We keep hearing the same thing from small cafés, kiosks and bake-off shops. They want a proper convection oven for the counter, with a grill for browning tops and short bursts of steam for crust, but they have no room or money for a floor-standing one. Can you design it? I expect to sell 2,000 a year. It should cost us no more than about €550 to build, parts and labour.

It has to take four trays at once, 440 x 318 mm, because that's what their racks hold. Allow for 2.5 kg of food on each tray and 55 mm of height for it. Temperature should be settable from 60 to 270 °C. Some bakes run 100 minutes, and the heat must go off by itself at the end. For steam, about 40 ml of water a minute is enough. It comes from the mains through a G3/4 hose at up to 6 bar. The supply is 230 V single phase on a 25 A breaker.

The space on the counter is 660 mm wide, 850 deep including handle and connections, and 620 high. Two people have to lift it into place, so 45 kg at the most. Cooks work it one-handed with a cloth in the other, so no more than 50 N to work the door handle, and nobody should have to reach over a hot door to get a tray out. Doors in these kitchens get tugged, leaned on and slammed. It's sold for commercial use, so it has to pass EN 60335-2-42.

# The design

**What the counter, the supply and the trays fix**

The trays set the chamber: 460 mm wide inside, 350 high and 379 from the frame to the air baffle, or 61 litres. A 25 A breaker allows 5.7 kW. Boiling 40 ml of water a minute takes 0.04 kg / 60 s x 2,610 kJ/kg = 1.7 kW. About 0.9 m² of wall behind 25 mm of wool loses roughly 0.6 kW at full heat. I therefore give the moving air 2.5 kW and the grill 2.0 kW.

For abuse I take three main cases: a 200 N tug on the handle of the shut door, 100 N on the handle of the open door against its stop, and 100 N of weight on the open door's free edge.

**Where the fan and the controls go**

A fan in the side wall would shorten the oven. But baffle, fan, wool and motor need 147 mm, where a plain side needs 65, so the width would grow from 594 to 676 mm. The limit is 660, so the fan goes at the back.

Controls beside the door lose the same way: a column for 58 mm knobs needs about 80 mm, which makes 674. They go under the door, where height is free.

**A door that swings aside**

A drop-down door would put hot glass under the cook's forearms. This one turns on a vertical axis at the right and opens 120°.

The lower pivot's collar carries the weight, about 8.5 kg. The top pin keeps the door upright. With 100 N on the free edge it sees about (85 x 270 + 100 x 567) / 420 = 190 N.

The stop is the hard case. 100 N at the handle, 543 mm from the pivot, becomes 3.0 kN on lugs that meet at 18 mm radius. So the lower pivot and the fixed lug share a 6 mm stainless plate under the fascia's top, and a 6 mm arm leads the force into the door panel.

The door has two 4 mm toughened panes. Room air enters at the sill, rises between them and leaves at the back of the door's head.

**Pulling the door onto its seal**

A hollow silicone bulb, 10 mm across, is squeezed 2.5 mm. Treated as a thin ring of soft rubber it pushes back with about 0.09 N/mm, or 150 N round the 1.62 m seal. Half of that reaches the latch. With the 200 N tug, cam and strike must hold about 280 N.

A magnet or roller catch would hold less or need a hard slam. I use a cam on a quarter-turn handle. Its ramp gives 12 x tan 15° = 3.2 mm and the strike's lead-in 2 mm, so it catches a door 5 mm ajar. I allow 4 N m to draw it home, which is 40 N with the hand 100 mm from the spindle. Two sprung balls hold the handle at both ends of its quarter turn.

**Air, heat and steam**

An eight-bladed impeller, 160 mm across its blades, draws air through 61 holes in the baffle and throws it over two U-shaped elements of 1,100 and 1,400 W. The air returns round the baffle, through gaps of 50 mm at the sides and 30 mm above and below.

Water drips into the impeller, which flings it on the elements. The valve's regulator passes 50 ml a minute. That takes 2.2 kW, so a long burst will let the temperature sag. A short silicone hose joins the pipe to the valve, because the hot chamber grows about 2 mm and the valve is plastic. A 25 mm vent tube keeps pressure out of the chamber. It rises outward by 3°, so condensate runs back.

The heaters draw 19.6 A, too much for a 16 A timer, so the timer works a contactor. A separate three-pole limiter sits in the heater feeds and cuts them even if the contactor sticks.

**Trays on wire**

The trays slide on 4 mm stainless wires at 72 mm pitch. A full tray weighs about 3 kg. Each wire then sees 15 N x 312 / 8 = 585 N mm, or 93 MPa. Hot 304 yields at about 110, so I would not go thinner.

**Sheet, cost and weight**

A deep-drawn chamber would wipe clean more easily, but its dies are hard to pay back at 2,000 a year and €550. The chamber is folded from 0.8 mm stainless 304: two identical halves and a back, roller-seamed, with the corners filled by TIG.

Chamber, racks and steam tube are stainless, and so are the fascia, frame and door uprights. The trays are aluminium. Base, motor plate and rear cover are galvanised, the top and sides are powder-coated mild steel, and the door panel behind the glass is enamelled mild steel. Side panels of 0.8 mm weigh 1.5 kg each; 1.5 mm sheet would make that 2.8. The motor plate is 1.5 mm, to keep its rocking frequency above the motor's 41.7 Hz.

Nearly all sheet parts are laser-cut and bent, with holes kept clear of bends and relieved corners. The rear cover is punched, for its louvres. The trays, 8,000 a year, earn press dies; their walls slope and their corners are large for drawing.

Pins, pivots, caps and spindle are turned, the brass strike is milled, and wires and curved tubes are CNC-bent. The handle base is die-cast zinc with draft and even walls. The grip is bakelite pressed round the spindle, the knobs are moulded nylon, and the seals are extruded silicone with mitred corners.

**Bought in**

Elements, fan motor, thermostats, timer, limiter, contactor, switches, lamps, water valve, hose and fittings, glass, wool, feet, bushes, ball plungers and fasteners.

**Order of assembly**

1. Weld chamber, frame and frame head.
2. Fit lamp, elements and wool, then motor plate, motor and impeller.
3. Fit steam tube, feed pipe, baffle and racks.
4. Fit the fascia with its controls, then the base with valve and limiter, then the terminal block and contactor. Thread in the sensor phials and wire up.
5. Press on the gasket.
6. Build the door, lower it onto its pivot, and close the hinge from above with the top plate and its pin.
7. Fit top, sides and, last, the rear cover, which comes off alone for service.
8. At the café, screw the bracket to the counter, set the oven against it and drive the bracket's two M4 screws from behind.

**Check against the brief**

- Size: met. 594 wide over screw heads, 673 deep from handle to water union (about 760 to the bend of the cord), 553 high over the hinge screws.
- Mass: about 40 kg by estimate, against 45; to be weighed.
- Four trays of 440 x 318: met. Food height is 71 mm between trays and 62 under the grill's hooks, against 55.
- 2.5 kg a tray: the wires hold on paper; trays to be load-tested.
- 60 to 270 °C: the thermostats cover 50 to 300; reaching and holding 270 is to be tested.
- 100 minutes with cut-off: met, with a 120-minute timer.
- Steam at 40 ml a minute: not met until the valve's feed has a temperature switch; regulator set to 50, and boiling it all is to be tested.
- Mains water: met. G3/4, valve rated 10 bar.
- Supply: met. 4.56 kW, 19.8 A.
- Handle at 50 N: 40 N by estimate; to be tested.
- Tugging, leaning and slamming: to be tested, with the oven screwed to the counter by its bracket; my sums cover steady loads only.
- No reaching over the door: met, 120° opening.
- EN 60335-2-42: to be tested, above all stability and the temperature of the outer pane.
- €550: not costed; parts and labour must be priced before release. Folded sheet, galvanised hidden parts and catalogue controls serve it.

**Weak spots, one of which must change before release**

The model does not have this change yet: it still lacks the temperature switch in the valve's feed.

- About 105 N on the tip of the fully open door is estimated to lift the rear feet of a loose oven. At 90° the tip stands 596 mm ahead of the front feet instead of 520, and about 85 N is enough. That is below my own load case, and with the trays out it falls to about 80 N. So each oven comes with a bracket of 3 mm stainless, 60 mm wide, that ties its left rear to the counter. A cook who leans on the tip with 300 N, the door at 90°, pulls it up with (300 - 80) x 596 / 531 = 247 N, which bends it at its counter holes by 247 x 18 / 70 = 64 MPa. Its toe levers the two counter screws to 247 x 30 / 12 = 620 N between them, so they should be 6 mm. It costs the café two holes in the counter, and an oven that is not screwed down can still tip. Whether every café will allow the holes is still to be asked of the buyer; if not, the oven needs its front feet further forward or more weight at the back. The door and its hinge are worked out for 100 N only; the 300 N lean has yet to be worked out for them.
- The chamber has no drain, and the steam button also works in a cold oven. Water can pool, heat up and run out over the sill toward the cook and the controls, so the valve's feed needs a temperature switch that closes only when the chamber is hot enough to boil it. Still to be worked out are the temperature at which 50 ml a minute leaves no pool, which takes a trial, a switch that closes there and yet stands the 330 °C at which the limiter trips, and its place and wires.
- The gasket will wear if the oven runs near 300 °C for long. Its life there needs a trial; if that is too short, the thermostats need a stop at 270 °C.
- The covers' screws form their threads in thin sheet; if repeated service strips them, the rear cover's need clinch nuts. The door liner's edges are not hemmed. Hands pass those edges at every tray, so the liner's blank goes through a brushing machine, which deburrs them and rounds them to 0.3 mm before it is bent.
- Lamp and door-switch temperatures, motor vibration and the motor plate's spacer screws after heat cycles need checking on a first oven.

design.py (build123d, millimetres) builds the pieces and their assembly, and ends with product, the parts list, where each made piece names the folder of its shop programs. Part 1 of 3:

FILE: design.py
"""Countertop convection oven with grill and steam: four trays, 230 V, 4.5 kW."""
from math import cos, radians, sqrt, tan

from build123d import *

# Casing and chamber sheets have their origin on the bench, under the middle of the fascia's face.

# Sheet, bent at an inside radius of one thickness; box corners stay open for the brake
THIN, T, STOUT, PLATE, THICK = 0.8, 1, 1.5, 3, 6
BEND, FLANGE, GAP = 2 * T, 20, 0.2
PILOT, CLINCH, CLINCH_NUT, CLEAR, CLEAR5, CLEAR6, CLEAR8 = 2.8, 4, 5.4, 4.5, 5.5, 6.6, 8.5
FLOAT = 5.5  # clearance for the M4 screws whose holes meet across several bends

# Casing
HALF, DEPTH, FOOT_H = 294, 580, 25
FLOOR, DECK, SEAM, SKIRT, TOP = FOOT_H + STOUT, 109, 493, 504, 543
FRAME_Y, COVER_Y, LAP_Y = 55, 97, 116
HEAD_HALF, SKIRT_FOOT, BASE_RIM = HALF - T, SKIRT - FLANGE, 48
REAR = DEPTH + T  # top, sides and base end in this plane, and the rear cover lies on them
SERVICE_HALF, SERVICE_TOP, SERVICE_Y = 270, 115, REAR - STOUT  # the base's rear wall carries cord, fuse, water and limiter
FEET = [(x, y, FOOT_H) for x in (-258, 258) for y in (50, 524)]
FRONT_SCREW_Y = 107
SKIRT_SCREW = (FRONT_SCREW_Y, 513)
SIDE_SCREWS = {"fascia": [(FRONT_SCREW_Y, 48)], "frame": [(FRONT_SCREW_Y, z) for z in (203, 358)], "top": [(y, 494) for y in (124, 338, 552)],
               "base": [(298, 35), (524, 35), (568, 70)]}
FASCIA_SCREWS = [(x, FRAME_Y + 12, DECK - T) for x in (-200, 0, 200)]
BASE_SCREWS = [(x, 13, FOOT_H) for x in (-210, 0, 210)]
REAR_SCREWS = {"base": [(x, 107) for x in (-110, 110)], "top": [(x, TOP - 11) for x in (-240, 0, 240)], "sides": [(x, z) for x in (-284, 284) for z in (60, 300)]}
BRACKET_SPAN, BRACKET_H, BRACKET_L = (-195, -135), 57, 30  # ties the rear to the counter, across from the open door
BRACKET_SCREWS = [(x, 45) for x in (-185, -145)]
INLETS, COOLING_D = [(x, y, FOOT_H) for x in range(-200, 201, 25) for y in (150, 170, 190)], 10  # cooling air rises from here to the louvres
LOUVRE_L, LOUVRE_W, LOUVRE_H = 80, 10, 5
LOUVRES = [(x, z + 22 * row) for x in (-100, 0, 100) for z in (170, 380) for row in range(4)]

# Chamber and air path
CHAMBER_W, CHAMBER_H, CHAMBER_Z = 460, 350, 307
WALL_X, ROOF, SOLE = CHAMBER_W / 2, CHAMBER_Z + CHAMBER_H / 2, CHAMBER_Z - CHAMBER_H / 2
LIP, SEAM_W, BAFFLE_Y, BACK_Y, WOOL = 6, 12, 434, 480, 25
TIE_D, TIE_Y = 1.2, (140, 280, 420)
BACK_OUT = BACK_Y + THIN
PLATE_Y, POST_L = BACK_OUT + WOOL, BACK_Y - BAFFLE_Y - T
MOTOR_Y = PLATE_Y + STOUT
BAFFLE_HALF, BAFFLE_H, INTAKE_D, INTAKE_PITCH, INTAKE_RINGS = 180, 290, 11, 16, 4
POSTS = [(x, CHAMBER_Z + z) for x in (-165, 165) for z in (-115, 115)]
PLATE_SCREWS = [(x, PLATE_Y + 12, FOOT_H) for x in (-130, 130)]
MOTOR_FEET, ARCH = [(x, y) for x in (-52, 52) for y in (-8, 8)], 80
IMPELLER_Y, IMPELLER_R, DISC_R, BLADE_ROOT, BLADE_H, BLADE_RELIEF, BLADES = 468.5, 80, 51, 54, 20, 4, 8
SHAFT_D, SHAFT_FLAT, SHAFT_END, HUB_WASHER, SHAFT_RING = 6, 2, 12, 3, (22, 4)
VENT, VENT_D, VENT_L, VENT_RISE = (-200, 450), 25, 120, 3  # it rises outward, so that condensate runs back into the chamber
LAMP, LAMP_CUT = (200, 395), 35.5

# Heaters, sensors and water
SHEATH, GLAND_D, ELEMENT_Y, ELEMENT_Z, ELEMENT_R = 8.5, 14, 455, 160, (110, 145)
SEAL_T, GROWTH = 1.5, 4  # washers under the glands; room for the hot elements to rise
GRILL_Z, GRILL_HALF, GRILL_NOSE, GRILL_LOOP = 462, 150, 125, 330
SEAT_Y = BACK_Y - SEAL_T
GLANDS = [(side * r, ELEMENT_Z) for r in ELEMENT_R for side in (-1, 1)] + [(side * GRILL_HALF, GRILL_Z) for side in (-1, 1)]
TUBE_D, TUBE_BEND, TUBE_Y, NOZZLE, NOZZLE_R = 6, 12, BAFFLE_Y + 6.5, 9, 28
UNION_D, UNION_Z, UNION_IN, UNION_OUT, SOCKET, NUT_GRIP = 10, 147, 15, 36, 7, 8  # M10 x 1 compression ends for 6 mm tube
BULB_D, BULB_L, CAPILLARY_D, CLIP_EAR, STUD_FLANGE = 5, 65, 1.5, 10, 1
BULB_X, BULB_Y = (70, 10, 40), 395  # fan heat, grill, limiter: under the roof, in the air that leaves the elements
BULB_Z = ROOF - STUD_FLANGE - THIN - BULB_D / 2
SLEEVE, SLEEVE_D, SLEEVE_L, PLUG_R = (40, 468), 12, 55, 2.2  # leads the capillaries through the wool, to a plug at its cool end
VALVE_X, LIMITER_X, FUSE_X, CORD_X, SERVICE_Z = -50, 0, 113, 220, 62
VALVE_EARS, VALVE_OUTLET, VALVE_TOP, VALVE_LIFT = 22, 31, 30, 5
HOSE_BORE, HOSE_D, HOSE_L, HOSE_LAP, CLAMP_D, CLAMP_W = 5, 9, 48, 12, 8.8, 5  # the hose takes up the hot chamber's growth, and keeps its heat from the valve
INLET_D = 26.44  # G3/4
BLOCK, CONTACTOR, EARS = (162, 553, FLOOR), (64, 553, FLOOR), 30  # in the open bay behind the rear cover
BASE_EARTHS = [(x, y, FLOOR) for x, y in ((258, 562), (215, 520), (-240, 190))]  # for the cord, the motor plate and the fascia
PLATE_EARTH, FASCIA_EARTH, PALM, TERMINAL_L = (150, MOTOR_Y, 85), (T - HALF, FRONT_SCREW_Y, 85), 1.6, 14

# Trays and racks
TRAY_W, TRAY_D, TRAY_H, TRAY_CORNER, TRAY_RIM, TRAY_LAND, TRAY_CURL = 440, 318, 22, 30, 5, 12, 270
TRAY_Y, TRAY_PITCH, TRAYS = 93, 72, 4  # a tray lies on its wires; it is drawn a running clearance above them
GUIDE_D, GUIDE_R, GUIDE_X, GUIDE_Z, GUIDE_GAP, GUIDE_Y, GUIDE_L = 4, 6, 213, 186, 20, 95, 312
RACK_D, RACK_R, RACK_TOP, RACK_EYE = 5, 7.5, 436, 458
RACK_HALF = (GUIDE_L - GUIDE_D - RACK_D) / 2

# Door
DOOR_Y, DOOR_T, DOOR_Z, DOOR_H, DOOR_SWING = 2, 38, 328, 426, 120
LATCH_W, HINGE_W = 49, 41
DOOR_BACK, DOOR_FOOT, DOOR_TOP = DOOR_Y + DOOR_T, DOOR_Z - DOOR_H / 2, DOOR_Z + DOOR_H / 2
PANEL_W, PANE_X = 2 * HALF - LATCH_W - HINGE_W, (LATCH_W - HINGE_W) / 2
PANE_T, PAD, SQUEEZE, BEAD = 4, 1.5, 0.2, 0.45
PANE_GAP, PANE_HOLE, BUSHING_D = 2, 12, 9  # the pane floats 1.5 on its sleeves, clear of the uprights
PANEL_Y, LINER_Y = DOOR_Y + PANE_T + PAD, DOOR_BACK + THIN
CAP_D, CAP_H, CAP_X, CAP_Z = 25, 5, 204, 199
SPIGOT_D, SPIGOT_L, CAP_HOLE = 6.5, PANE_T + 2 * PAD, 9.5  # screws onto a stud until it seats, and so sets the sleeves' squeeze
CAPS = [(x, z) for x in (-CAP_X, CAP_X) for z in (-CAP_Z, CAP_Z)]
WINDOW_W, WINDOW_H, WINDOW_R = 376, 296, 18
INNER_W, INNER_H, INNER_T = WINDOW_W + 16, WINDOW_H + 16, 4
LINER_SCREWS, SILL_SCREWS, SILL_Y = [(x, 186) for x in (-200, 0, 200)], (-210, 0), 24  # all outside the gasket
UPRIGHT_SCREWS = [(26, z) for z in (-135, -45, 45, 135)]
FLUE_X, FLUE_Z, FLUE_L, FLUE_W = (-165, -100, -35, 35, 100), 200, 55, 10  # air enters by the sill, rises between the panes and leaves at the back
RETAINER_L, CONTACT_WASHER, RETAINER_STUDS = 200, 0.9, [(x, 11.5) for x in (-80, 80)]
RETAINERS = [Rot(0, 0, 90 * n) * Pos(0, (INNER_W if n % 2 else INNER_H) / 2 + PAD) for n in range(4)]
LINER_STUDS = [place * Pos(spot) for place in RETAINERS for spot in RETAINER_STUDS]
GASKET_H, GASKET_BULB, GASKET_WALL = 16.7, 10, 1.3  # the shut door squeezes it by 2.5
DOOR_SWITCH, SWITCH_STROKE = (-276, 128), 6  # in the frame's coolest corner

# Hinge
PIVOT_X, PIVOT_Y = HALF - HINGE_W / 2, DOOR_Y + DOOR_T / 2
PIN_D, PIN_L, PIN_PLAY, COLLAR_D, STUD_L, BUSH_D, BUSH_FLANGE, BUSH_WALL, PLAY = 10, 9, 0.1, 20, 16, 12, 18, 1, 0.05
TENON_D, WELD_CHAMFER = 7, 1  # the top pin passes through its plate
HINGE_SCREWS, LOCK_WASHER = [(243, 79), (283, 79), (263, 66)], 1.6
ARM_Z, ARM_L, ARM_W, ARM_SCREWS = DOOR_FOOT + THIN + T, 125, 25, (-35, -115)  # leads the stop's force into the door panel
BLOCK_HALF, BLOCK_D, COLLAR_H = HINGE_W / 2 - STOUT, DOOR_T - 4 * STOUT, ARM_Z - BUSH_WALL - (DECK - T)
LUG_R, STOP_ANGLE = (12, 24), 40  # two lugs meet under the open door

# Handle and latch
HANDLE_X, HANDLE_TURN = LATCH_W / 2 - HALF, 90
PLINTH_W, PLINTH_L, PLINTH_H, PLINTH_ARCH, PLINTH_SCREW = 42, 70, 22, 55, 25
HUB_D, HUB_H, CAST_WALL, WELL, BOSS_HOLE = 35, 28, 2.5, 5.5, 12
GRIP_W, GRIP_TIP, GRIP_L, GRIP_T, GRIP_RISE, GRIP_BOW, GRIP_APEX, GRIP_EDGE = 39, 35, 158, 14, 35, 360, 72, 3
SPINDLE_D, FLATS, TIP_FLATS, TAIL_HOLE, INSERT, CROSS_PIN, CROSS_HOLE, CLIP_GROOVE = 12, 8, 11, 12, 19, 5, 4.98, 10
WAVE_H, WAVE_T, SHIM = 0.8, 0.2, 1  # two nested wave washers press with 50 N; shims are picked to give them this height
DETENT_R, DETENT_D, DETENT_HOLE, DETENT_FLATS = 15.5, 40, 3.5, 9.5  # two sprung balls hold the handle down and up with about 1 N m
PLUNGER_D, PLUNGER_L, BALL_D, BALL_STROKE, NOSE_GAP = 8, 16, 4.5, 1.5, 0.3
BALL_SINK = (BALL_D - sqrt(BALL_D ** 2 - DETENT_HOLE ** 2)) / 2
PLUNGERS = [Vector(DETENT_R, 0).rotate(Axis.Z, turn) for turn in (45, 225)]
CROSS_PIN_Z, DETENT_Z = HUB_H - WELL / 2, -T - THICK - WAVE_H - WAVE_T - SHIM
CLIP_Z = DETENT_Z - PLATE
CAM_Y, CAM_T, CAM_R, CAM_REACH, CAM_WING, CAM_PLAY, RAMP_L, RAMP_ANGLE = 45, 4, 10, 25, 15, 0.3, 12, 15
CAM_LAG, LEAD_IN = 25, 2  # the cam meets the strike after 18 degrees of the turn, and catches from 5 mm ajar
SPINDLE_TAIL, SPINDLE_TIP = DOOR_Y - CAM_Y - CAM_T + 0.5, HUB_H + INSERT
GROOVES = [(CLIP_Z, 1.3), (HUB_H + 8, 2.6)]  # for the E-clip, and a key for the moulding
STRIKE_W, STRIKE_LIP, STRIKE_WEB, STRIKE_FOOT, LIP_T, STRIKE_ROOT = 24, 14, 31, 45, 3, 1  # below the spindle
STRIKE_Y, STRIKE_RISE, STRIKE_SCREWS = -(STRIKE_WEB + STRIKE_FOOT) / 2, FRAME_Y - CAM_Y, (-6, 6)
BACKING_HALF = 22

# Controls; the dials have 6 mm D-shafts and two M4 holes 28 apart
CONTROL_Z, MAIN_X, LIGHT_X, STEAM_X, DIAL_X, PILOT_X = 66, -241, -170, -111, (-41, 64, 184), (123, 242)
MAIN_CUT, LIGHT_CUT, STEAM_CUT, PILOT_CUT, SWITCH_CUT = (22.2, 30.2), 20, 16, 12, 16
DIAL_SPAN, DIAL_SHAFT, DIAL_FLAT, DIAL_SEAT, DIAL_TIP, DIAL_TURN = 28, 6, 4.6, 14, 22, 270
KNOB_D, KNOB_GRIP, KNOB_H, KNOB_WALL, KNOB_SKIRT, KNOB_GAP, KNOB_SPRING, FLUTES = 58, 40, 28, 2.4, 6, 1, 0.35, 10

UP, DOWN = (Align.CENTER, Align.CENTER, Align.MIN), (Align.CENTER, Align.CENTER, Align.MAX)
X, Y, Z = Vector(1, 0, 0), Vector(0, 1, 0), Vector(0, 0, 1)
CUT = Mode.SUBTRACT


def at(point, axis):
    return Plane(point, z_dir=axis).location


def facing(x, y, z, turn=0):
    """A place whose z points at the cook and whose y points up."""
    return Pos(x, y, z) * Rot(90, 0, 0) * Rot(0, 0, turn)


def slab(x, y, z, mode=Mode.ADD):
    """A block between two values of x, y and z."""
    with Locations(tuple(sum(span) / 2 for span in (x, y, z))):
        Box(*(abs(b - a) for a, b in (x, y, z)), mode=mode)


def pierce(points, axis, d, reach=4):
    with Locations(*[at(point, axis) for point in points]):
        Cylinder(d / 2, 2 * reach, mode=CUT)


def fold(plane, corners, span, t=T):
    """A folded section. The corners follow one face, and the metal lies on their left."""
    points = [Vector(corner) for corner in corners]
    left = [Z.cross(b - a).normalized() for a, b in zip(points, points[1:])]
    shifts = [left[0], *(a + b for a, b in zip(left, left[1:])), left[-1]]
    way = plane.z_dir.dot(X + Y + Z)
    with BuildPart() as section:
        with BuildSketch(plane.offset(way * span[0])):
            with BuildLine():
                FilletPolyline(*[point + shift * t / 2 for point, shift in zip(points, shifts)], radius=1.5 * t)
            trace(line_width=t)
        extrude(amount=span[1] - span[0], dir=plane.z_dir * way)
    add(section.part)


def turned(*profile):
    """A body of revolution about z, from (radius, z) corners."""
    with BuildPart() as body:
        with BuildSketch(Plane.XZ):
            Polygon(*profile, align=None)
        revolve(axis=Axis.Z)
    add(body.part)


def rod(corners, radius, d, bore=0):
    """Wire or tube bent through the corners."""
    with BuildPart() as bent:
        with BuildLine() as path:
            FilletPolyline(*corners, radius=radius)
        with BuildSketch(Plane(corners[0], z_dir=Vector(corners[1]) - Vector(corners[0]))):
            Circle(d / 2)
            if bore:
                Circle(bore / 2, mode=CUT)
        sweep(path=path.wire())
    add(bent.part)


def both(half):
    return -half, half


def on_sides(places, x=HALF):
    return [(side * x, y, z) for side in (-1, 1) for y, z in places]


def on_wall(places, y):
    return [(x, y, z) for x, z in places]


def beside(point, step):
    return [Vector(point) + X * x for x in both(step)]


GEAR_STUDS = [*beside(BLOCK, EARS), *beside(CONTACTOR, EARS)]


# ---- Casing

def make_base():
    end = SERVICE_Y - STOUT
    with BuildPart() as base:
        fold(Plane.XZ, [(-HALF, BASE_RIM), (-HALF, FOOT_H), (HALF, FOOT_H), (HALF, BASE_RIM)], (LAP_Y + 1, end), STOUT)
        fold(Plane.YZ, [(end - FLANGE, FOOT_H), (REAR, FOOT_H), (REAR, SERVICE_TOP)], both(SERVICE_HALF), STOUT)
        slab(both(HALF), (BEND, LAP_Y - 1), (FOOT_H, FLOOR))
        slab(both(HALF - 3 * STOUT), (LAP_Y - 1, LAP_Y + 1), (FOOT_H, FLOOR))  # bend reliefs
        for side in (-1, 1):  # ears for the side panels
            slab((side * HALF, side * (HALF - STOUT)), (end - FLANGE, end), (BASE_RIM, BASE_RIM + 32))
        pierce(FEET, Z, CLEAR8)
        pierce(BASE_SCREWS + PLATE_SCREWS, Z, FLOAT)
        pierce(BASE_EARTHS + GEAR_STUDS, Z, CLINCH)
        pierce(INLETS, Z, COOLING_D)
        pierce(on_sides(SIDE_SCREWS["base"]), X, PILOT)
        pierce(on_wall(REAR_SCREWS["base"] + BRACKET_SCREWS, REAR), Y, PILOT)
        pierce(beside((VALVE_X, DEPTH, SERVICE_Z), VALVE_EARS), Y, CLEAR)
        for x, d in ((VALVE_X, 27), (LIMITER_X, 10.5), (FUSE_X, 12.5), (CORD_X, 20.5)):
            pierce([(x, DEPTH, SERVICE_Z)], Y, d)
    return base.part


def make_fascia():
    deck_end = FRAME_Y + FLANGE + 1
    with BuildPart() as fascia:
        fold(Plane.YZ, [(deck_end, DECK), (0, DECK), (0, FLOOR), (FLANGE + 2, FLOOR)], both(HALF - BEND))
        fold(Plane.XY, [(-HALF, LAP_Y), (-HALF, 0), (HALF, 0), (HALF, LAP_Y)], (FLOOR + BEND, DECK - BEND))
        slab(both(HALF - T - GAP), (BEND + T, deck_end), (DECK - T, DECK))
        for side in (-1, 1):  # closed corners
            slab((side * HALF, side * (HALF - T)), (BEND + T, LAP_Y), (FLOOR, DECK - GAP))
        slab([MAIN_X + x for x in both(MAIN_CUT[0] / 2)], both(BEND), [CONTROL_Z + z for z in both(MAIN_CUT[1] / 2)], CUT)
        for xs, d in (([LIGHT_X], LIGHT_CUT), ([STEAM_X], STEAM_CUT), (PILOT_X, PILOT_CUT), (DIAL_X, 10)):
            pierce([(x, 0, CONTROL_Z) for x in xs], Y, d)
        pierce([p for x in DIAL_X for p in beside((x, 0, CONTROL_Z), DIAL_SPAN / 2)], Y, CLEAR)
        pierce(FASCIA_SCREWS, Z, CLEAR)
        pierce(BASE_SCREWS, Z, PILOT)
        pierce(on_sides(SIDE_SCREWS["fascia"]), X, PILOT)
        pierce([FASCIA_EARTH], X, CLINCH)
        slab((PIVOT_X - 30, PIVOT_X + 12), (PIVOT_Y - 12, PIVOT_Y + 12), (DECK - T, DECK), CUT)  # pivot and lug stand on the backing below
    return fascia.part


def make_front_frame():
    rear = FRAME_Y + FLANGE
    with BuildPart() as frame:
        fold(Plane.YZ, [(rear, SEAM), (FRAME_Y, SEAM), (FRAME_Y, DECK), (rear, DECK)], both(HALF - BEND))
        fold(Plane.XY, [(-HALF, LAP_Y), (-HALF, FRAME_Y), (HALF, FRAME_Y), (HALF, LAP_Y)], (DECK + BEND, SEAM - BEND))
        for side in (-1, 1):
            slab((side * HALF, side * (HALF - T)), (FRAME_Y + BEND + T, LAP_Y), (DECK + GAP, SEAM - GAP))
        with BuildSketch(Plane(facing(0, FRAME_Y, CHAMBER_Z))):
            RectangleRounded(CHAMBER_W + 2 * THIN + 3 * GAP, CHAMBER_H + 2 * THIN + 3 * GAP, 2 * THIN)
        extrude(amount=-T, mode=CUT)
        pierce(FASCIA_SCREWS, Z, CLINCH_NUT)
        pierce(on_sides(SIDE_SCREWS["frame"]), X, PILOT)
        pierce([(HANDLE_X + x, FRAME_Y, DOOR_Z + STRIKE_Y) for x in STRIKE_SCREWS], Y, CLEAR5)
        pierce(on_wall([DOOR_SWITCH], FRAME_Y), Y, SWITCH_CUT)
    return frame.part


def make_frame_head():
    with BuildPart() as head:
        fold(Plane.YZ, [(LAP_Y, TOP), (FRAME_Y, TOP), (FRAME_Y, SEAM), (FRAME_Y + FLANGE, SEAM)], both(HEAD_HALF - BEND))
        fold(Plane.XY, [(-HEAD_HALF, LAP_Y), (-HEAD_HALF, FRAME_Y), (HEAD_HALF, FRAME_Y), (HEAD_HALF, LAP_Y)], (SEAM + BEND, TOP - BEND))
        slab(both(HEAD_HALF - T), (FRAME_Y + BEND + T, LAP_Y), (TOP - T, TOP))
        for side in (-1, 1):
            slab((side * HEAD_HALF, side * (HEAD_HALF - T)), (FRAME_Y + BEND + T, LAP_Y), (SEAM + 2 * GAP, TOP - T - GAP))
        pierce([(x, y, TOP) for x, y in HINGE_SCREWS], Z, CLEAR5)
        pierce(on_sides([SKIRT_SCREW]), X, PILOT)
    return head.part


def make_top_cover():
    top = TOP + T
    with BuildPart() as cover:
        fold(Plane.XZ, [(HALF, SKIRT_FOOT), (HALF, top), (-HALF, top), (-HALF, SKIRT_FOOT)], (COVER_Y, REAR - BEND))
        fold(Plane.YZ, [(REAR, top - FLANGE), (REAR, top), (REAR - FLANGE, top)], both(HALF - BEND))
        slab(both(HALF), (COVER_Y, LAP_Y + GAP), (SKIRT_FOOT, SEAM + 2 * GAP), CUT)  # clears the frame
        pierce(on_sides([SKIRT_SCREW]), X, FLOAT)
        pierce(on_sides(SIDE_SCREWS["top"]), X, PILOT)
        pierce(on_wall(REAR_SCREWS["top"], REAR), Y, PILOT)
    return cover.part


def make_side_panel(side):
    out = HALF + THIN
    corners = [(side * out, COVER_Y), (side * out, REAR), (side * (out - FLANGE), REAR)]
    with BuildPart() as panel:
        fold(Plane.XY, corners[::side], (FOOT_H, SKIRT), THIN)
        pierce(on_sides(sum(SIDE_SCREWS.values(), [])), X, FLOAT)
        pierce(on_wall(REAR_SCREWS["sides"], REAR), Y, PILOT)
    return panel.part

def make_rear_cover():  # comes off alone
    with BuildPart() as hood:
        Wedge(LOUVRE_L, LOUVRE_H, LOUVRE_W, LOUVRE_H, LOUVRE_W, LOUVRE_L - LOUVRE_H, LOUVRE_W, (90, 0, 0), (Align.CENTER, Align.MIN, Align.CENTER))
    with BuildPart() as cover:
        slab(both(HALF - T), (REAR, REAR + T), (FLOOR, TOP - 1))
        slab(both(SERVICE_HALF - 25), (REAR, REAR + T), (FLOOR, SERVICE_TOP - 16), CUT)
        for y, mode in ((REAR + T, Mode.ADD), (REAR, CUT)):
            with Locations(*[Plane((x, y, z), x_dir=-X, z_dir=Y) for x, z in LOUVRES]):
                add(hood.part, mode=mode)
        pierce(on_wall(sum(REAR_SCREWS.values(), []), REAR), Y, FLOAT)
        pierce([(VENT[0], REAR, VENT[1] + (REAR - BACK_Y) * tan(radians(VENT_RISE)))], Y, VENT_D + 3)
    return cover.part


def make_counter_bracket():
    with BuildPart() as bracket:
        fold(Plane.YZ, [(REAR, BRACKET_H), (REAR, 0), (REAR + BRACKET_L, 0)], BRACKET_SPAN, PLATE)
        pierce(on_wall(BRACKET_SCREWS, REAR), Y, FLOAT)
        pierce([(x, REAR + BRACKET_L - 12, 0) for x, _ in BRACKET_SCREWS], Z, CLEAR6)  # for the counter's screws
    return bracket.part


# ---- Chamber

def make_chamber_half():  # the halves are seam-welded flange to flange; the flanges butt on the frame and set the gasket's lip
    x, z = WALL_X + THIN, CHAMBER_H / 2 + THIN
    with BuildPart() as half:
        fold(Plane.XZ, [(-x - SEAM_W, -THIN), (-x, -THIN), (-x, -z), (x, -z), (x, -THIN), (x + SEAM_W, -THIN)], (FRAME_Y - LIP, BACK_Y + SEAM_W), THIN)
        slab(both(x + SEAM_W), (FRAME_Y - LIP, FRAME_Y + T), (-3 * THIN, 0), CUT)
    return half.part

def make_chamber_back():  # a pan whose flanges are seam-welded inside the halves; TIG fills its four corners watertight
    rim = BACK_Y + SEAM_W
    with BuildPart() as back:
        fold(Plane.XY, [(-WALL_X, rim), (-WALL_X, BACK_Y), (WALL_X, BACK_Y), (WALL_X, rim)], (SOLE + 2 * THIN, ROOF - 2 * THIN), THIN)
        fold(Plane.YZ, [(rim, ROOF), (BACK_Y, ROOF), (BACK_Y, SOLE), (rim, SOLE)], both(WALL_X - 2 * THIN), THIN)
        for places, d in ((GLANDS, GLAND_D + 0.5), (POSTS, CLEAR5), ([(0, CHAMBER_Z)], 10), ([VENT], VENT_D + 2 * GAP), ([LAMP], LAMP_CUT),
                          ([SLEEVE], SLEEVE_D + GAP), ([(VALVE_X, UNION_Z)], UNION_D + 0.5)):
            pierce(on_wall(places, BACK_Y), Y, d)
    return back.part


def make_vent_tube():
    return make_ring(VENT_D - 2 * T, (VENT_D, 0, VENT_L))


def make_capillary_sleeve():
    return make_ring(SLEEVE_D - 2 * T, (SLEEVE_D, 0, SLEEVE_L))


def make_element_bracket(reach, width, slots, play=0.5):
    """An angle that stands on a wall at z = 0; slots, given by their closed end and their way out, take the sheaths."""
    with BuildPart() as bracket:
        fold(Plane.XZ, [(0, reach), (0, 0), (15, 0)], both(width / 2))
        with BuildSketch(Plane.YZ):
            for end, way in slots:
                SlotCenterPoint(Vector(end) + Vector(way) * FLANGE, end, SHEATH + play)
        extrude(amount=T, mode=CUT)
    return bracket.part


def make_element_stay():
    step, out = (ELEMENT_R[1] - ELEMENT_R[0]) / 2, BACK_Y - ELEMENT_Y
    return make_element_bracket(out + 8, 2 * (step + GROWTH) + FLANGE, [((y + GROWTH / 2, out), (0, 1)) for y in both(step)], GROWTH + 0.5)


def make_grill_hook():
    return make_element_bracket(ROOF - GRILL_Z + 12, FLANGE + 4, [((0, ROOF - GRILL_Z), (1, 0))])


def make_baffle():  # carries nothing, and comes out with its four screws
    stop, rear = TRAY_Y + TRAY_D, BAFFLE_Y + T
    side = [(BAFFLE_HALF - 8, stop), (BAFFLE_HALF, stop), (BAFFLE_HALF, rear)]
    with BuildPart() as baffle:  # its flanges stop the trays, and turn their cut edges away from the hand
        fold(Plane.XY, side + [(-x, y) for x, y in side[::-1]], [CHAMBER_Z + z for z in both(BAFFLE_H / 2)])
        with BuildSketch(Plane(facing(0, rear, CHAMBER_Z))):
            Circle(INTAKE_D / 2)
            for ring in range(1, INTAKE_RINGS + 1):
                with PolarLocations(ring * INTAKE_PITCH, 6 * ring, 90):
                    Circle(INTAKE_D / 2)
        extrude(amount=T, mode=CUT)
        pierce(on_wall(POSTS, rear), Y, CLEAR5)
    return baffle.part


def make_impeller():  # each blade is folded up from a sector of the disc, which takes its pull
    tip, notch = 18, BLADE_H + STOUT
    corners = [(IMPELLER_R, -tip), (IMPELLER_R, 0), (DISC_R, 0), (DISC_R, notch)]
    with BuildPart() as blade:
        fold(Plane.YZ, [(-2 * STOUT, 0), (2 * STOUT, 0), (2 * STOUT, BLADE_H)], (BLADE_ROOT, IMPELLER_R), STOUT)
    with BuildPart() as impeller:
        with BuildSketch() as disc:
            Polygon(*[Vector(corner).rotate(Axis.Z, 360 / BLADES * n) for n in range(BLADES) for corner in corners], align=None)
            fillet([corner for corner in disc.vertices() if BLADE_ROOT < Vector(corner).length < IMPELLER_R - 1], 2.5)
            with PolarLocations(BLADE_ROOT - BLADE_RELIEF, BLADES):  # round reliefs, where the bends end
                Circle(BLADE_RELIEF, mode=CUT)
        extrude(amount=STOUT)
        with PolarLocations(0, BLADES):
            add(blade.part)
        with BuildSketch():
            Circle((SHAFT_D + GAP) / 2)
            with Locations((0, SHAFT_FLAT + (SHAFT_D + GAP) / 2)):
                Rectangle(SHAFT_D, SHAFT_D, mode=CUT)
        extrude(amount=STOUT, mode=CUT)
    return impeller.part


def make_motor_plate():  # stout, so that the motor does not ring on it at its running speed
    top = POSTS[1][1] + 15
    with BuildPart() as plate:
        fold(Plane.XY, [(-BAFFLE_HALF, PLATE_Y + 15), (-BAFFLE_HALF, PLATE_Y), (BAFFLE_HALF, PLATE_Y), (BAFFLE_HALF, PLATE_Y + 15)], (FLOOR + 2 * STOUT, top), STOUT)
        fold(Plane.YZ, [(PLATE_Y, FLOOR + FLANGE), (PLATE_Y, FLOOR), (PLATE_Y + FLANGE + 2, FLOOR)], both(BAFFLE_HALF - 2 * BEND), STOUT)
        with BuildSketch(Plane.XZ.offset(-PLATE_Y)):
            with Locations((0, FLOOR)):
                RectangleRounded(2 * ARCH, 2 * (ELEMENT_Z - FLOOR), 10)  # way for wires and valve
            with Locations(*[(x, ELEMENT_Z) for x in both(sum(ELEMENT_R) / 2)]):
                SlotCenterToCenter(ELEMENT_R[1] - ELEMENT_R[0], 30)
        extrude(amount=-2 * FLANGE, mode=CUT)
        pierce(on_wall(POSTS, PLATE_Y), Y, CLEAR5)
        pierce([(0, PLATE_Y, CHAMBER_Z)], Y, 14)
        pierce([PLATE_EARTH, *((x, PLATE_Y, CHAMBER_Z + z) for x, z in MOTOR_FEET)], Y, CLINCH)
        pierce(PLATE_SCREWS, Z, PILOT)
    return plate.part


INLET, EYE = Vector(VALVE_X, TUBE_Y, UNION_Z), Vector(0, TUBE_Y, CHAMBER_Z)
SPOUT = EYE + (INLET - EYE).normalized() * NOZZLE_R
STEAM_PATH = [(VALVE_X, SEAT_Y - UNION_IN + SOCKET, UNION_Z), INLET, SPOUT, SPOUT + Y * (TUBE_BEND + NOZZLE)]
HOSE = Vector(VALVE_X, SERVICE_Y - VALVE_OUTLET, SERVICE_Z + VALVE_TOP - HOSE_LAP)
FEED_PATH = [(VALVE_X, SEAT_Y + UNION_OUT - SOCKET, UNION_Z), (HOSE.X, HOSE.Y, UNION_Z), HOSE + Z * (HOSE_L - HOSE_LAP)]
GUIDE_PATH = [(x, y * GUIDE_L / 2, 0) for x, y in ((WALL_X - GUIDE_X - 0.5, -1), (0, -1), (0, 1), (WALL_X - GUIDE_X - 0.5, 1))]
RACK_SIDE = [(RACK_HALF, SOLE), (RACK_HALF, RACK_TOP), (RACK_R, RACK_TOP), (RACK_R, RACK_EYE + RACK_R + RACK_D / 2)]
RACK_PATH = [(0, -y, z) for y, z in RACK_SIDE] + [(0, y, z) for y, z in RACK_SIDE[::-1]]


def make_steam_tube():  # rises behind the baffle and drips into the impeller, whose blades fling the water on the elements
    with BuildPart() as tube:
        rod(STEAM_PATH, TUBE_BEND, TUBE_D, TUBE_D - 2 * T)
    return tube.part


def make_feed_pipe():  # from the valve's hose to the chamber's back, well below the motor
    with BuildPart() as pipe:
        rod(FEED_PATH, TUBE_BEND, TUBE_D, TUBE_D - 2 * T)
    return pipe.part


def make_guide_wire():
    with BuildPart() as guide:
        rod(GUIDE_PATH, GUIDE_R, GUIDE_D)
    return guide.part


def make_rack_frame():  # stands on the chamber's floor; a thumb nut clamps its eye
    with BuildPart() as frame:
        rod(RACK_PATH, RACK_R, RACK_D)
    return frame.part


def make_tray(curled=True):
    """The flat land slides on the guide wires. Its edge is drawn upright, and then curled."""
    slope, lip, r = 20, 85, (TRAY_RIM - T) / 2
    wall_foot = TRAY_LAND + (TRAY_H - TRAY_RIM) * tan(radians(slope))
    flat, low, edge = wall_foot + 6, TRAY_RIM - TRAY_H + T / 2, TRAY_W / 2 - TRAY_RIM / 2
    with BuildSketch() as plan:
        RectangleRounded(TRAY_W, TRAY_D, TRAY_CORNER)
    with BuildPart() as tray:
        with BuildSketch(Plane.XZ):
            with BuildLine():
                FilletPolyline((TRAY_W / 2 - flat, low), (TRAY_W / 2 - wall_foot, low), (TRAY_W / 2 - TRAY_LAND, T / 2), (edge, T / 2), radius=(5.5, 4.5))
                rim = CenterArc((edge, TRAY_RIM / 2), r, -90, TRAY_CURL if curled else lip)
                if not curled:
                    PolarLine(rim @ 1, r * radians(TRAY_CURL - lip), lip)
            trace(line_width=T)
        sweep(path=plan.wire())
        with BuildSketch(Plane.XY.offset(TRAY_RIM - TRAY_H)):
            RectangleRounded(TRAY_W - 2 * flat, TRAY_D - 2 * flat, TRAY_CORNER - flat)
        extrude(amount=T)
    return tray.part


def make_mitred(section, length):
    """A strip along x, cut at 45 degrees through (length / 2, 0) at both ends."""
    with BuildPart() as strip:
        with BuildSketch(Plane.YZ):
            add(section)
        extrude(amount=length, both=True)
        for side in (-1, 1):
            split(bisect_by=Plane((side * length / 2, 0, 0), z_dir=(-side, 1, 0)))
    return strip.part


def gasket_section():  # hollow bulb on a barbed foot that grips the chamber's lip
    with BuildSketch() as section:
        with Locations((THIN / 2, 0)):
            Rectangle(4, GASKET_H / 2, align=(Align.CENTER, Align.MIN))
            Rectangle(THIN, LIP, align=(Align.CENTER, Align.MIN), mode=CUT)
        with Locations((THIN / 2, LIP / 2)), GridLocations(THIN + 0.4, 2.5, 2, 2):
            RegularPolygon(0.45, 4)
        with Locations((THIN / 2, GASKET_H - GASKET_BULB / 2)):
            Circle(GASKET_BULB / 2)
            Circle(GASKET_BULB / 2 - GASKET_WALL, mode=CUT)
    return section.sketch


def seal_section():  # channel round the inner pane's edge; liner and retainers flatten its two beads
    with BuildSketch() as section:
        with Locations((PAD, 0)):
            Rectangle(8, INNER_T + 2 * PAD, align=(Align.MAX, Align.CENTER))
        with Locations(*[(-3, y) for y in both(INNER_T / 2 + PAD)]):
            Circle(BEAD)
        Rectangle(8, INNER_T - 0.1, align=(Align.MAX, Align.CENTER), mode=CUT)
    return section.sketch


def make_gasket(length):
    return make_mitred(gasket_section(), length)


def make_pane_seal(length):
    return make_mitred(seal_section(), length)


# ---- Door

def make_upright(width, inward, t, hole):
    half, end = width / 2, DOOR_H / 2
    with BuildPart() as upright:
        fold(Plane.XY, [(-half, DOOR_T), (-half, 0), (half, 0), (half, DOOR_T)], both(end - 2 * t), t)
        fold(Plane.YZ, [(DOOR_T, end), (0, end), (0, -end), (DOOR_T, -end)], both(half - 2 * t), t)
        for side in (-1, 1):  # the end flaps cover the sides
            slab(both(half), (3 * t, DOOR_T), (side * end, side * (end - t)))
            slab((side * half, side * (half - t)), (3 * t, DOOR_T), both(end - t - GAP))
        pierce([(inward * half, y - DOOR_Y, z) for y, z in UPRIGHT_SCREWS], X, hole)
    return upright.part


def make_latch_upright():
    with BuildPart() as upright:
        add(make_upright(LATCH_W, 1, T, CLINCH_NUT))
        pierce([(0, 0, 0)], Y, SPINDLE_D + 1)
        pierce([(0, 0, z) for z in both(PLINTH_SCREW)], Y, CLEAR)
        pierce([(x, 0, z) for x, z, _ in PLUNGERS], Y, PLUNGER_D + 1)
    return upright.part


def make_hinge_upright():
    half, end, room = HINGE_W / 2, DOOR_H / 2, COLLAR_D / 2 + 1
    with BuildPart() as upright:
        add(make_upright(HINGE_W, -1, STOUT, PILOT))
        pierce([(0, DOOR_T / 2, end)], Z, BUSH_FLANGE + 1)
        slab((-room, half), (DOOR_T / 2 - room, DOOR_T), (-end, STOUT - end), CUT)  # for collar and lug
        slab((-half, -BLOCK_HALF), (3 * STOUT, DOOR_T), (STOUT - end, ARM_Z + THICK + 0.5 - DOOR_Z), CUT)  # for the hinge arm
    return upright.part


def flues(place):
    """A row of slots through the sheet at a place."""
    with BuildPart() as slots:
        with BuildSketch(Plane(place)), Locations(*[(x, 0) for x in FLUE_X]):
            SlotOverall(FLUE_L, FLUE_W)
        extrude(amount=BEND, both=True)
    add(slots.part, mode=CUT)


def make_door_panel():  # ties the uprights together and carries the outer pane
    end, half, rear = DOOR_H / 2 - THIN, PANEL_W / 2, 34
    with BuildPart() as panel:
        fold(Plane.YZ, [(DOOR_BACK, end - rear), (DOOR_BACK, end), (PANEL_Y, end), (PANEL_Y, -end), (DOOR_BACK, -end), (DOOR_BACK, rear - end)], both(half - BEND))
        fold(Plane.XY, [(-half, DOOR_BACK - 4), (-half, PANEL_Y), (half, PANEL_Y), (half, DOOR_BACK - 4)], both(WINDOW_H / 2))
        with BuildSketch(Plane(facing(0, PANEL_Y, 0))):
            RectangleRounded(WINDOW_W, WINDOW_H, WINDOW_R)
        extrude(amount=-T, mode=CUT)
        pierce(on_wall(CAPS, PANEL_Y), Y, CLINCH)
        pierce(on_wall(CAPS, DOOR_BACK), Y, 11)  # way in for the studs' punch
        flues(Pos(0, SILL_Y, -end))
        flues(facing(0, DOOR_BACK, FLUE_Z))
        pierce([(x, SILL_Y, -end) for x in SILL_SCREWS], Z, PILOT)
        pierce([(PIVOT_X - PANE_X + x, SILL_Y, -end) for x in ARM_SCREWS], Z, CLEAR6)
        pierce(on_wall(LINER_SCREWS, DOOR_BACK), Y, PILOT)
        pierce(on_sides(UPRIGHT_SCREWS, half), X, CLEAR)
    return panel.part


def make_door_liner():  # its flanges cover the door's top and bottom; the gasket seals on its back; all edges are brushed to a radius of 0.3 before bending
    end, depth = DOOR_H / 2, LINER_Y - PANEL_Y - BEND
    with BuildPart() as liner:
        fold(Plane.YZ, [(-end, depth), (-end, 0), (end, 0), (end, depth)], both(PANEL_W / 2 - 0.5), THIN)
        with BuildSketch(), Locations((-PANE_X, 0)):
            Rectangle(2 * (HALF - GAP), DOOR_H - 4 * THIN)
        extrude(amount=THIN)
        with BuildSketch():
            RectangleRounded(WINDOW_W, WINDOW_H, WINDOW_R)
        extrude(amount=THIN, mode=CUT)
        pierce(LINER_SCREWS, Z, CLEAR)
        pierce([(x, -end, LINER_Y - SILL_Y) for x in SILL_SCREWS], Y, CLEAR)
        pierce([(PIVOT_X - PANE_X + x, -end, LINER_Y - SILL_Y) for x in ARM_SCREWS], Y, CLEAR6)
        pierce([(HANDLE_X - PANE_X, 0)], Z, SPINDLE_D + 2)
        flues(facing(0, -end, LINER_Y - SILL_Y))
        flues(Pos(0, FLUE_Z))
    return liner.part


def make_pane_retainer():
    height = INNER_T + 2 * PAD
    with BuildPart() as retainer:
        fold(Plane.YZ, [(-8, height), (0, height), (0, 0), (18, 0)], both(RETAINER_L / 2), STOUT)
        pierce(RETAINER_STUDS, Z, 6)  # clears the weld stud's flange
    return retainer.part


def make_outer_pane():
    with BuildPart() as pane:
        with BuildSketch():
            Rectangle(PANEL_W - 2 * PANE_GAP, DOOR_H)
            with Locations(*CAPS):
                Circle(PANE_HOLE / 2, mode=CUT)
        extrude(amount=PANE_T)
    return pane.part


def make_inner_pane():
    with BuildPart() as pane:
        Box(INNER_W, INNER_H, INNER_T)
    return pane.part


def make_glass_cap():
    with BuildPart() as cap:
        Cylinder(CAP_D / 2, CAP_H, align=UP)
        chamfer(cap.edges().group_by(Axis.Z)[-1], 0.5)
        Cylinder(SPIGOT_D / 2, SPIGOT_L, align=DOWN)
        with Locations((0, 0, -SPIGOT_L)):
            Cylinder(2, CAP_HOLE, align=UP, mode=CUT)  # M4
    return cap.part


def make_glass_sleeve():
    with BuildPart() as sleeve:
        Cylinder(CAP_D / 2 - 2.5, PAD + SQUEEZE, align=UP)
        Cylinder(BUSHING_D / 2, PANE_T / 2 - GAP, align=DOWN)
        Hole(SPIGOT_D / 2)
    return sleeve.part


# ---- Hinge

def make_hinge_plate():
    nose = HINGE_W / 2 - 1
    with BuildPart() as plate:
        with BuildSketch():
            with BuildLine():
                FilletPolyline((PIVOT_X + nose, PIVOT_Y), (PIVOT_X + nose, 89), (229, 89), (229, 60), (PIVOT_X - nose, 52), (PIVOT_X - nose, PIVOT_Y), radius=(4, 12, 12, 8))
                CenterArc((PIVOT_X, PIVOT_Y), nose, 180, 180)
            make_face()
            with Locations(*HINGE_SCREWS):
                Circle(CLEAR5 / 2, mode=CUT)
            with Locations((PIVOT_X, PIVOT_Y)):
                Circle((TENON_D + GAP) / 2, mode=CUT)
        extrude(amount=PLATE)
    return plate.part


def make_backing(x, y, t, holes):
    """A plate between two values of x and y that spreads a load into thin sheet; holes are listed by their diameter."""
    with BuildPart() as plate:
        slab(x, y, (0, t))
        fillet(plate.edges().filter_by(Axis.Z), 3)
        for d, points in holes.items():
            pierce(points, Z, d, t)
    return plate.part


def make_hinge_backing():
    x, y = ((min(values) - 8, max(values) + 8) for values in zip(*HINGE_SCREWS))
    return make_backing(x, y, THICK, {5: HINGE_SCREWS})  # M5


def make_pivot_backing():
    return make_backing((-38, HALF - T - PIVOT_X), (-18, 22), THICK, {CLEAR8: [(0, 0)]})


def make_hinge_block():
    return make_backing(both(BLOCK_HALF), both(BLOCK_D / 2), THICK, {BUSH_D: [(0, 0)]})


def make_hinge_arm():
    rear, front = BLOCK_D / 2, BLOCK_D / 2 - ARM_W
    with BuildPart() as arm:
        with BuildSketch() as plan:
            Polygon((BLOCK_HALF, -rear), (BLOCK_HALF, rear), (-ARM_L, rear), (-ARM_L, front), (-21, front), (-14, -rear), align=None)
            fillet(plan.vertices(), 3)
        extrude(amount=THICK)
        Hole(BUSH_D / 2)
        pierce([(x, SILL_Y - PIVOT_Y) for x in ARM_SCREWS], Z, 6, THICK)  # M6
    return arm.part

def make_stop_lug():  # its face lies on a radius of the pivot
    with BuildPart() as lug:
        with BuildSketch():
            Polygon((LUG_R[0], 0), (8.5, -8.5), (14, -10), (LUG_R[1], 0), align=None)
        extrude(amount=THICK)
    return lug.part


def make_top_pin():  # its shoulder squares it under the plate
    with BuildPart() as pin:
        Cylinder((PIN_D - PIN_PLAY) / 2, PIN_L, align=DOWN)
        Cylinder(TENON_D / 2, PLATE, align=UP)
        chamfer(pin.edges().group_by(Axis.Z)[0], 0.5)
        chamfer(pin.edges().group_by(Axis.Z)[-1], WELD_CHAMFER)  # plug-welded from above, and polished flush
    return pin.part


def make_lower_pivot():
    with BuildPart() as pivot:
        Cylinder(COLLAR_D / 2, COLLAR_H, align=UP)
        Cylinder((PIN_D - PIN_PLAY) / 2, COLLAR_H + PIN_L, align=UP)
        Cylinder(4, STUD_L, align=DOWN)  # M8
        chamfer(pivot.edges().group_by(Axis.Z)[0] + pivot.edges().group_by(Axis.Z)[-1], 0.8)
    return pivot.part


# ---- Handle and latch

def plinth(inset):
    with BuildPart() as body:
        with BuildSketch():
            RectangleRounded(PLINTH_W - 2 * inset, PLINTH_L - 2 * inset, 9 - inset)
        extrude(amount=PLINTH_H + 1, taper=5)
        with Locations((0, 0, PLINTH_H - PLINTH_ARCH)):
            Cylinder(PLINTH_ARCH - inset, PLINTH_L, rotation=(0, 90, 0), mode=Mode.INTERSECT)
        fillet(body.faces().sort_by(Axis.Z)[-1].edges(), 1 if inset else 1.5)
    return body.part


def make_handle_base():
    draft, bore, well_r, ceiling = 3, SPINDLE_D / 2, HUB_D / 2 - 3, HUB_H - WELL - CAST_WALL
    lug = CROSS_PIN / 2 + WELL / 2 * tan(radians(draft))
    with BuildPart() as room:  # cored out from behind
        add(plinth(CAST_WALL))
        Cone(bore + 2, bore + 3, ceiling, align=UP, mode=CUT)
        with Locations(*[(0, y) for y in both(PLINTH_SCREW)]):
            Cone(4, 5, ceiling, align=UP, mode=CUT)
    with BuildPart() as base:
        add(plinth(0))
        Cone(HUB_D / 2 + 3, HUB_D / 2, HUB_H, align=UP)
        add(room.part, mode=CUT)
        with BuildSketch(Plane.XY.offset(HUB_H)):  # the cross pin swings a quarter turn between ribs
            Circle(well_r)
            with PolarLocations(0, 2, 90), Locations((lug, lug)):
                Rectangle(well_r, CAST_WALL, align=Align.MIN, mode=CUT)
                Rectangle(CAST_WALL, well_r, align=Align.MIN, mode=CUT)
            Circle(bore + 0.5)
        extrude(amount=-WELL, taper=draft, mode=CUT)
        Hole(bore)
        with Locations(*[(0, y) for y in both(PLINTH_SCREW)]):
            Cylinder(2, BOSS_HOLE, align=UP, mode=CUT)  # M4
    return base.part

def bowed(radius, crown):
    """A drum about the axis of the grip's bow, crowned across its width."""
    with BuildPart() as drum:
        with BuildSketch(Plane.XZ):
            with BuildLine():
                Polyline((-GRIP_W, crown - radius), (-GRIP_W, 0), (GRIP_W, 0), (GRIP_W, crown - radius))
                ThreePointArc((GRIP_W, crown - radius), (0, -radius), (-GRIP_W, crown - radius)) if crown else Line((GRIP_W, -radius), (-GRIP_W, -radius))
            make_face()
        revolve(axis=Axis.X)
    return Pos(0, -GRIP_APEX, GRIP_RISE - GRIP_BOW) * drum.part


def make_grip():
    with BuildPart() as neck:
        Cone(HUB_D / 2, HUB_D / 2 + 0.6, GRIP_RISE, align=UP)
        add(bowed(GRIP_BOW - GRIP_T + GRIP_EDGE, 0), mode=Mode.INTERSECT)
    with BuildPart() as grip:
        for z, head, draft in ((0, 4, 0), (GRIP_RISE + 1, -10, 0.9)):  # the head leans toward the tip
            half, tip, end = GRIP_W / 2 - draft, GRIP_TIP / 2 - draft, draft - GRIP_L
            with BuildSketch(Plane.XY.offset(z)):
                with BuildLine():
                    CenterArc((0, head), half, 0, 180)
                    for side in (-1, 1):
                        TangentArc((side * half, head), (side * tip, end + 3), tangent=(0, -1))
                    ThreePointArc((-tip, end + 3), (0, end), (tip, end + 3))
                outline = make_face()
                fillet(outline.vertices().sort_by(Axis.Y)[:2], 7 - draft)
        loft(ruled=True)
        add(bowed(GRIP_BOW, 8), mode=Mode.INTERSECT)
        add(bowed(GRIP_BOW - GRIP_T, 0), mode=CUT)
        front, rear = grip.faces().sort_by(SortBy.AREA)[-2:].sort_by(Axis.Z)[::-1]
        fillet(front.edges() + rear.edges(), GRIP_EDGE)
        add(neck.part)
        with Locations((0, 0, -HUB_H)):
            add(make_spindle(), mode=CUT)
    return grip.part


def make_spindle():
    with BuildPart() as spindle:
        with Locations((0, 0, SPINDLE_TAIL)):
            Cylinder((SPINDLE_D - PLAY) / 2, SPINDLE_TIP - SPINDLE_TAIL, align=UP)
            Cylinder(2.5, TAIL_HOLE, align=UP, mode=CUT)  # M5
        for z, width in GROOVES:
            with BuildSketch(Plane.XY.offset(z)):
                Circle(SPINDLE_D / 2)
                Circle(CLIP_GROOVE / 2, mode=CUT)
            extrude(amount=-width, mode=CUT)
        for side in (-1, 1):
            for span in ((SPINDLE_TAIL, DOOR_Y - CAM_Y), (SPINDLE_TIP - TIP_FLATS, SPINDLE_TIP)):
                slab(both(SPINDLE_D), (side * FLATS / 2, side * SPINDLE_D), span, CUT)
            slab((side * DETENT_FLATS / 2, side * SPINDLE_D), both(SPINDLE_D), (SPINDLE_TAIL, DETENT_Z + SHIM / 2), CUT)
        pierce([(0, 0, CROSS_PIN_Z)], X, CROSS_HOLE, SPINDLE_D)
    return spindle.part


def make_cam():
    with BuildPart() as cam:
        with BuildSketch():
            with BuildLine():
                FilletPolyline((CAM_R, 0), (CAM_R, -CAM_REACH), (-CAM_WING, -CAM_REACH), (-CAM_WING, -6), (-CAM_R, 0), radius=3)
                CenterArc((0, 0), CAM_R, 0, 180)
            make_face()
            Rectangle(DETENT_FLATS + CAM_PLAY, FLATS + CAM_PLAY, rotation=-CAM_LAG, mode=CUT)
        extrude(amount=-CAM_T)
        split(bisect_by=Plane((RAMP_L - CAM_WING, 0, 0), z_dir=-Z.rotate(Axis.Y, -RAMP_ANGLE)))  # the ramp draws the door onto the gasket
    return cam.part


def make_detent_disc():
    with BuildSketch() as bore:
        Circle((SPINDLE_D + CAM_PLAY) / 2)
        Rectangle(DETENT_FLATS + GAP, 2 * SPINDLE_D, mode=Mode.INTERSECT)
    with BuildPart() as disc:
        Cylinder(DETENT_D / 2, PLATE, align=DOWN)
        extrude(bore.sketch, amount=-PLATE, mode=CUT)
        with PolarLocations(DETENT_R, 360 // HANDLE_TURN, 45):
            Hole(DETENT_HOLE / 2)
    return disc.part


def make_strike():
    top = STRIKE_RISE + LIP_T
    with BuildPart() as strike:
        with BuildSketch(Plane.YZ) as section:
            Polygon((-STRIKE_FOOT, 0), (-STRIKE_WEB, 0), (-STRIKE_WEB, STRIKE_RISE), (-STRIKE_LIP - LEAD_IN, STRIKE_RISE),
                    (-STRIKE_LIP, STRIKE_RISE + LEAD_IN), (-STRIKE_LIP, top), (-STRIKE_FOOT, top), align=None)
            fillet(section.vertices().sort_by_distance((-STRIKE_WEB, STRIKE_RISE))[0], STRIKE_ROOT)
        extrude(amount=STRIKE_W / 2, both=True)
        pierce([(x, STRIKE_Y) for x in STRIKE_SCREWS], Z, 5, top)  # M5
    return strike.part


def make_strike_backing():
    return make_backing(both(BACKING_HALF), [STRIKE_Y + y for y in both(30)], PLATE, {CLEAR5: [(x, STRIKE_Y) for x in STRIKE_SCREWS]})


def make_handle_backing():  # the plungers' holes are tapped M8
    return make_backing(both(BACKING_HALF), both(PLINTH_SCREW + 8), THICK, {SPINDLE_D + 1: [(0, 0)], CLEAR: [(0, y) for y in both(PLINTH_SCREW)], PLUNGER_D: PLUNGERS})


# ---- Knobs

def d_section(play):
    with BuildSketch() as section:
        Circle(DIAL_SHAFT / 2 + play)
        with Locations((0, DIAL_FLAT + play)):
            Rectangle(2 * DIAL_SHAFT, DIAL_SHAFT, mode=CUT)
    return section.sketch


def make_knob():
    rim, grip, top = KNOB_D / 2, KNOB_GRIP / 2, KNOB_H - KNOB_WALL - 0.6
    seat, hold = DIAL_SEAT - KNOB_GAP, DIAL_TIP - DIAL_SEAT
    boss = (0, (DIAL_FLAT - DIAL_SHAFT) / 2, seat)
    with BuildPart() as room:  # hollow, with a boss for the steel spring that grips the D-shaft
        turned((0, 0), (rim - KNOB_WALL, 0), (grip - KNOB_WALL - 0.3, KNOB_SKIRT - KNOB_WALL), (grip - KNOB_WALL - 1.5, top), (0, top))
        with Locations(boss):
            Cone(5, 5.2, top - seat, align=UP, mode=CUT)
        with BuildSketch(Plane.XY.offset(top)):
            for turn in (0, 90):
                Rectangle(KNOB_GRIP, 1.5, rotation=turn)
        extrude(amount=seat + hold - top, taper=0.7, mode=CUT)
        with BuildSketch(Plane.XY.offset(seat)):
            add(d_section(KNOB_SPRING))
        extrude(amount=hold)
        with Locations(boss):
            Cone(2.2, 1.9, top - seat, align=UP)
    with BuildPart() as knob:
        turned((0, 0), (rim, 0), (rim - 0.1, 2), (grip, KNOB_SKIRT), (grip - 1.2, KNOB_H), (0, KNOB_H))
        fillet(knob.edges().group_by(Axis.Z)[-1], 1.2)
        with PolarLocations(grip + 5, FLUTES), Locations((0, 0, KNOB_SKIRT + 2)):
            Cone(4.9, 7.3, KNOB_H - KNOB_SKIRT, align=UP, mode=CUT)
        with Locations((0, 0, KNOB_H + 69.3)):
            Sphere(70, rotation=(90, 0, 0), mode=CUT)  # dished middle
        slab((-grip, 4.5 - grip), both(0.45), (KNOB_H - 0.3, KNOB_H), CUT)  # off mark
        add(room.part, mode=CUT)
    return knob.part


def on_skirt(radius, angle):
    """A place on the knob's skirt, clockwise from the off mark at nine o'clock."""
    fall = (KNOB_SKIRT - 2) / ((KNOB_D - KNOB_GRIP) / 2)
    return Rot(0, 0, 180 - angle) * Pos(radius, 0, KNOB_SKIRT - fall * (radius - KNOB_GRIP / 2))


def make_timer_knob():
    with BuildPart() as knob:
        add(make_knob())
        with Locations(*[on_skirt(26.5, DIAL_TURN * step / 12) * Rot(0, 24, 0) for step in range(13)]):  # every 10 minutes
            Box(3, 0.9, 0.6, mode=CUT)
    return knob.part


def make_thermostat_knob():
    with BuildPart() as knob:
        add(make_knob())
        with Locations(on_skirt(26.5, 0) * Rot(0, 24, 0)):
            Box(3, 0.9, 0.6, mode=CUT)
        for step in range(26):  # 50 to 300 C, a dot every 10
            with Locations(on_skirt(22.5, 55 + 7.5 * step)):
                Cylinder(0.6 if step % 5 else 0.9, 1, mode=CUT)
    return knob.part


# ---- Bought fasteners; every screw is drawn with a hexagon socket, nuts and washers without their teeth

def make_screw(d, length, head_d, head_h, dome=True):
    with BuildPart() as screw:
        Cylinder(head_d / 2, head_h, align=UP)
        fillet(screw.edges().group_by(Axis.Z)[-1], head_h * (0.85 if dome else 0.1))
        Cylinder(d / 2, length, align=DOWN)
        with BuildSketch(Plane.XY.offset(head_h)):
            RegularPolygon(d * (0.3 if dome else 0.41), 6, major_radius=False)
        extrude(amount=-head_h * 0.55, mode=CUT)
    return screw.part


def make_nut(d, flats, height, stud=0):
    with BuildPart() as nut:
        with BuildSketch():
            RegularPolygon(flats / 2, 6, major_radius=False)
            Circle(d / 2, mode=CUT)
        extrude(amount=height)
        if stud:  # a male-female standoff
            Cylinder(d / 2, height - 12, align=UP)
            Cylinder(d / 2, stud, align=DOWN)
    return nut.part


def make_ring(bore, *steps):
    """Washers, bushes, studs and round nuts; each step is (diameter, from z, to z)."""
    with BuildPart() as ring:
        for d, low, high in steps:
            with Locations((0, 0, low)):
                Cylinder(d / 2, high - low, align=UP)
        if bore:
            Hole(bore / 2)
    return ring.part


FLANGE_NUTS = {4: (7, 4.6, 10), 6: (10, 6, 14.2), 8: (13, 8, 17.9)}  # across flats, height, flange


def make_flange_nut(d):
    flats, height, flange = FLANGE_NUTS[d]
    with BuildPart() as nut:
        add(make_nut(d, flats, height))
        add(make_ring(d, (flange, 0, 1)))
    return nut.part

def make_wave_washer():
    rise = (WAVE_H - WAVE_T) / 2
    rims = [Edge.make_spline([Vector(r, 0, rise + rise * cos(radians(3 * a))).rotate(Axis.Z, a) for a in range(0, 360, 10)], periodic=True) for r in (6.1, 9)]
    with BuildPart() as washer:
        extrude(Face.make_surface_from_curves(*rims), amount=WAVE_T, dir=Z)
    return washer.part
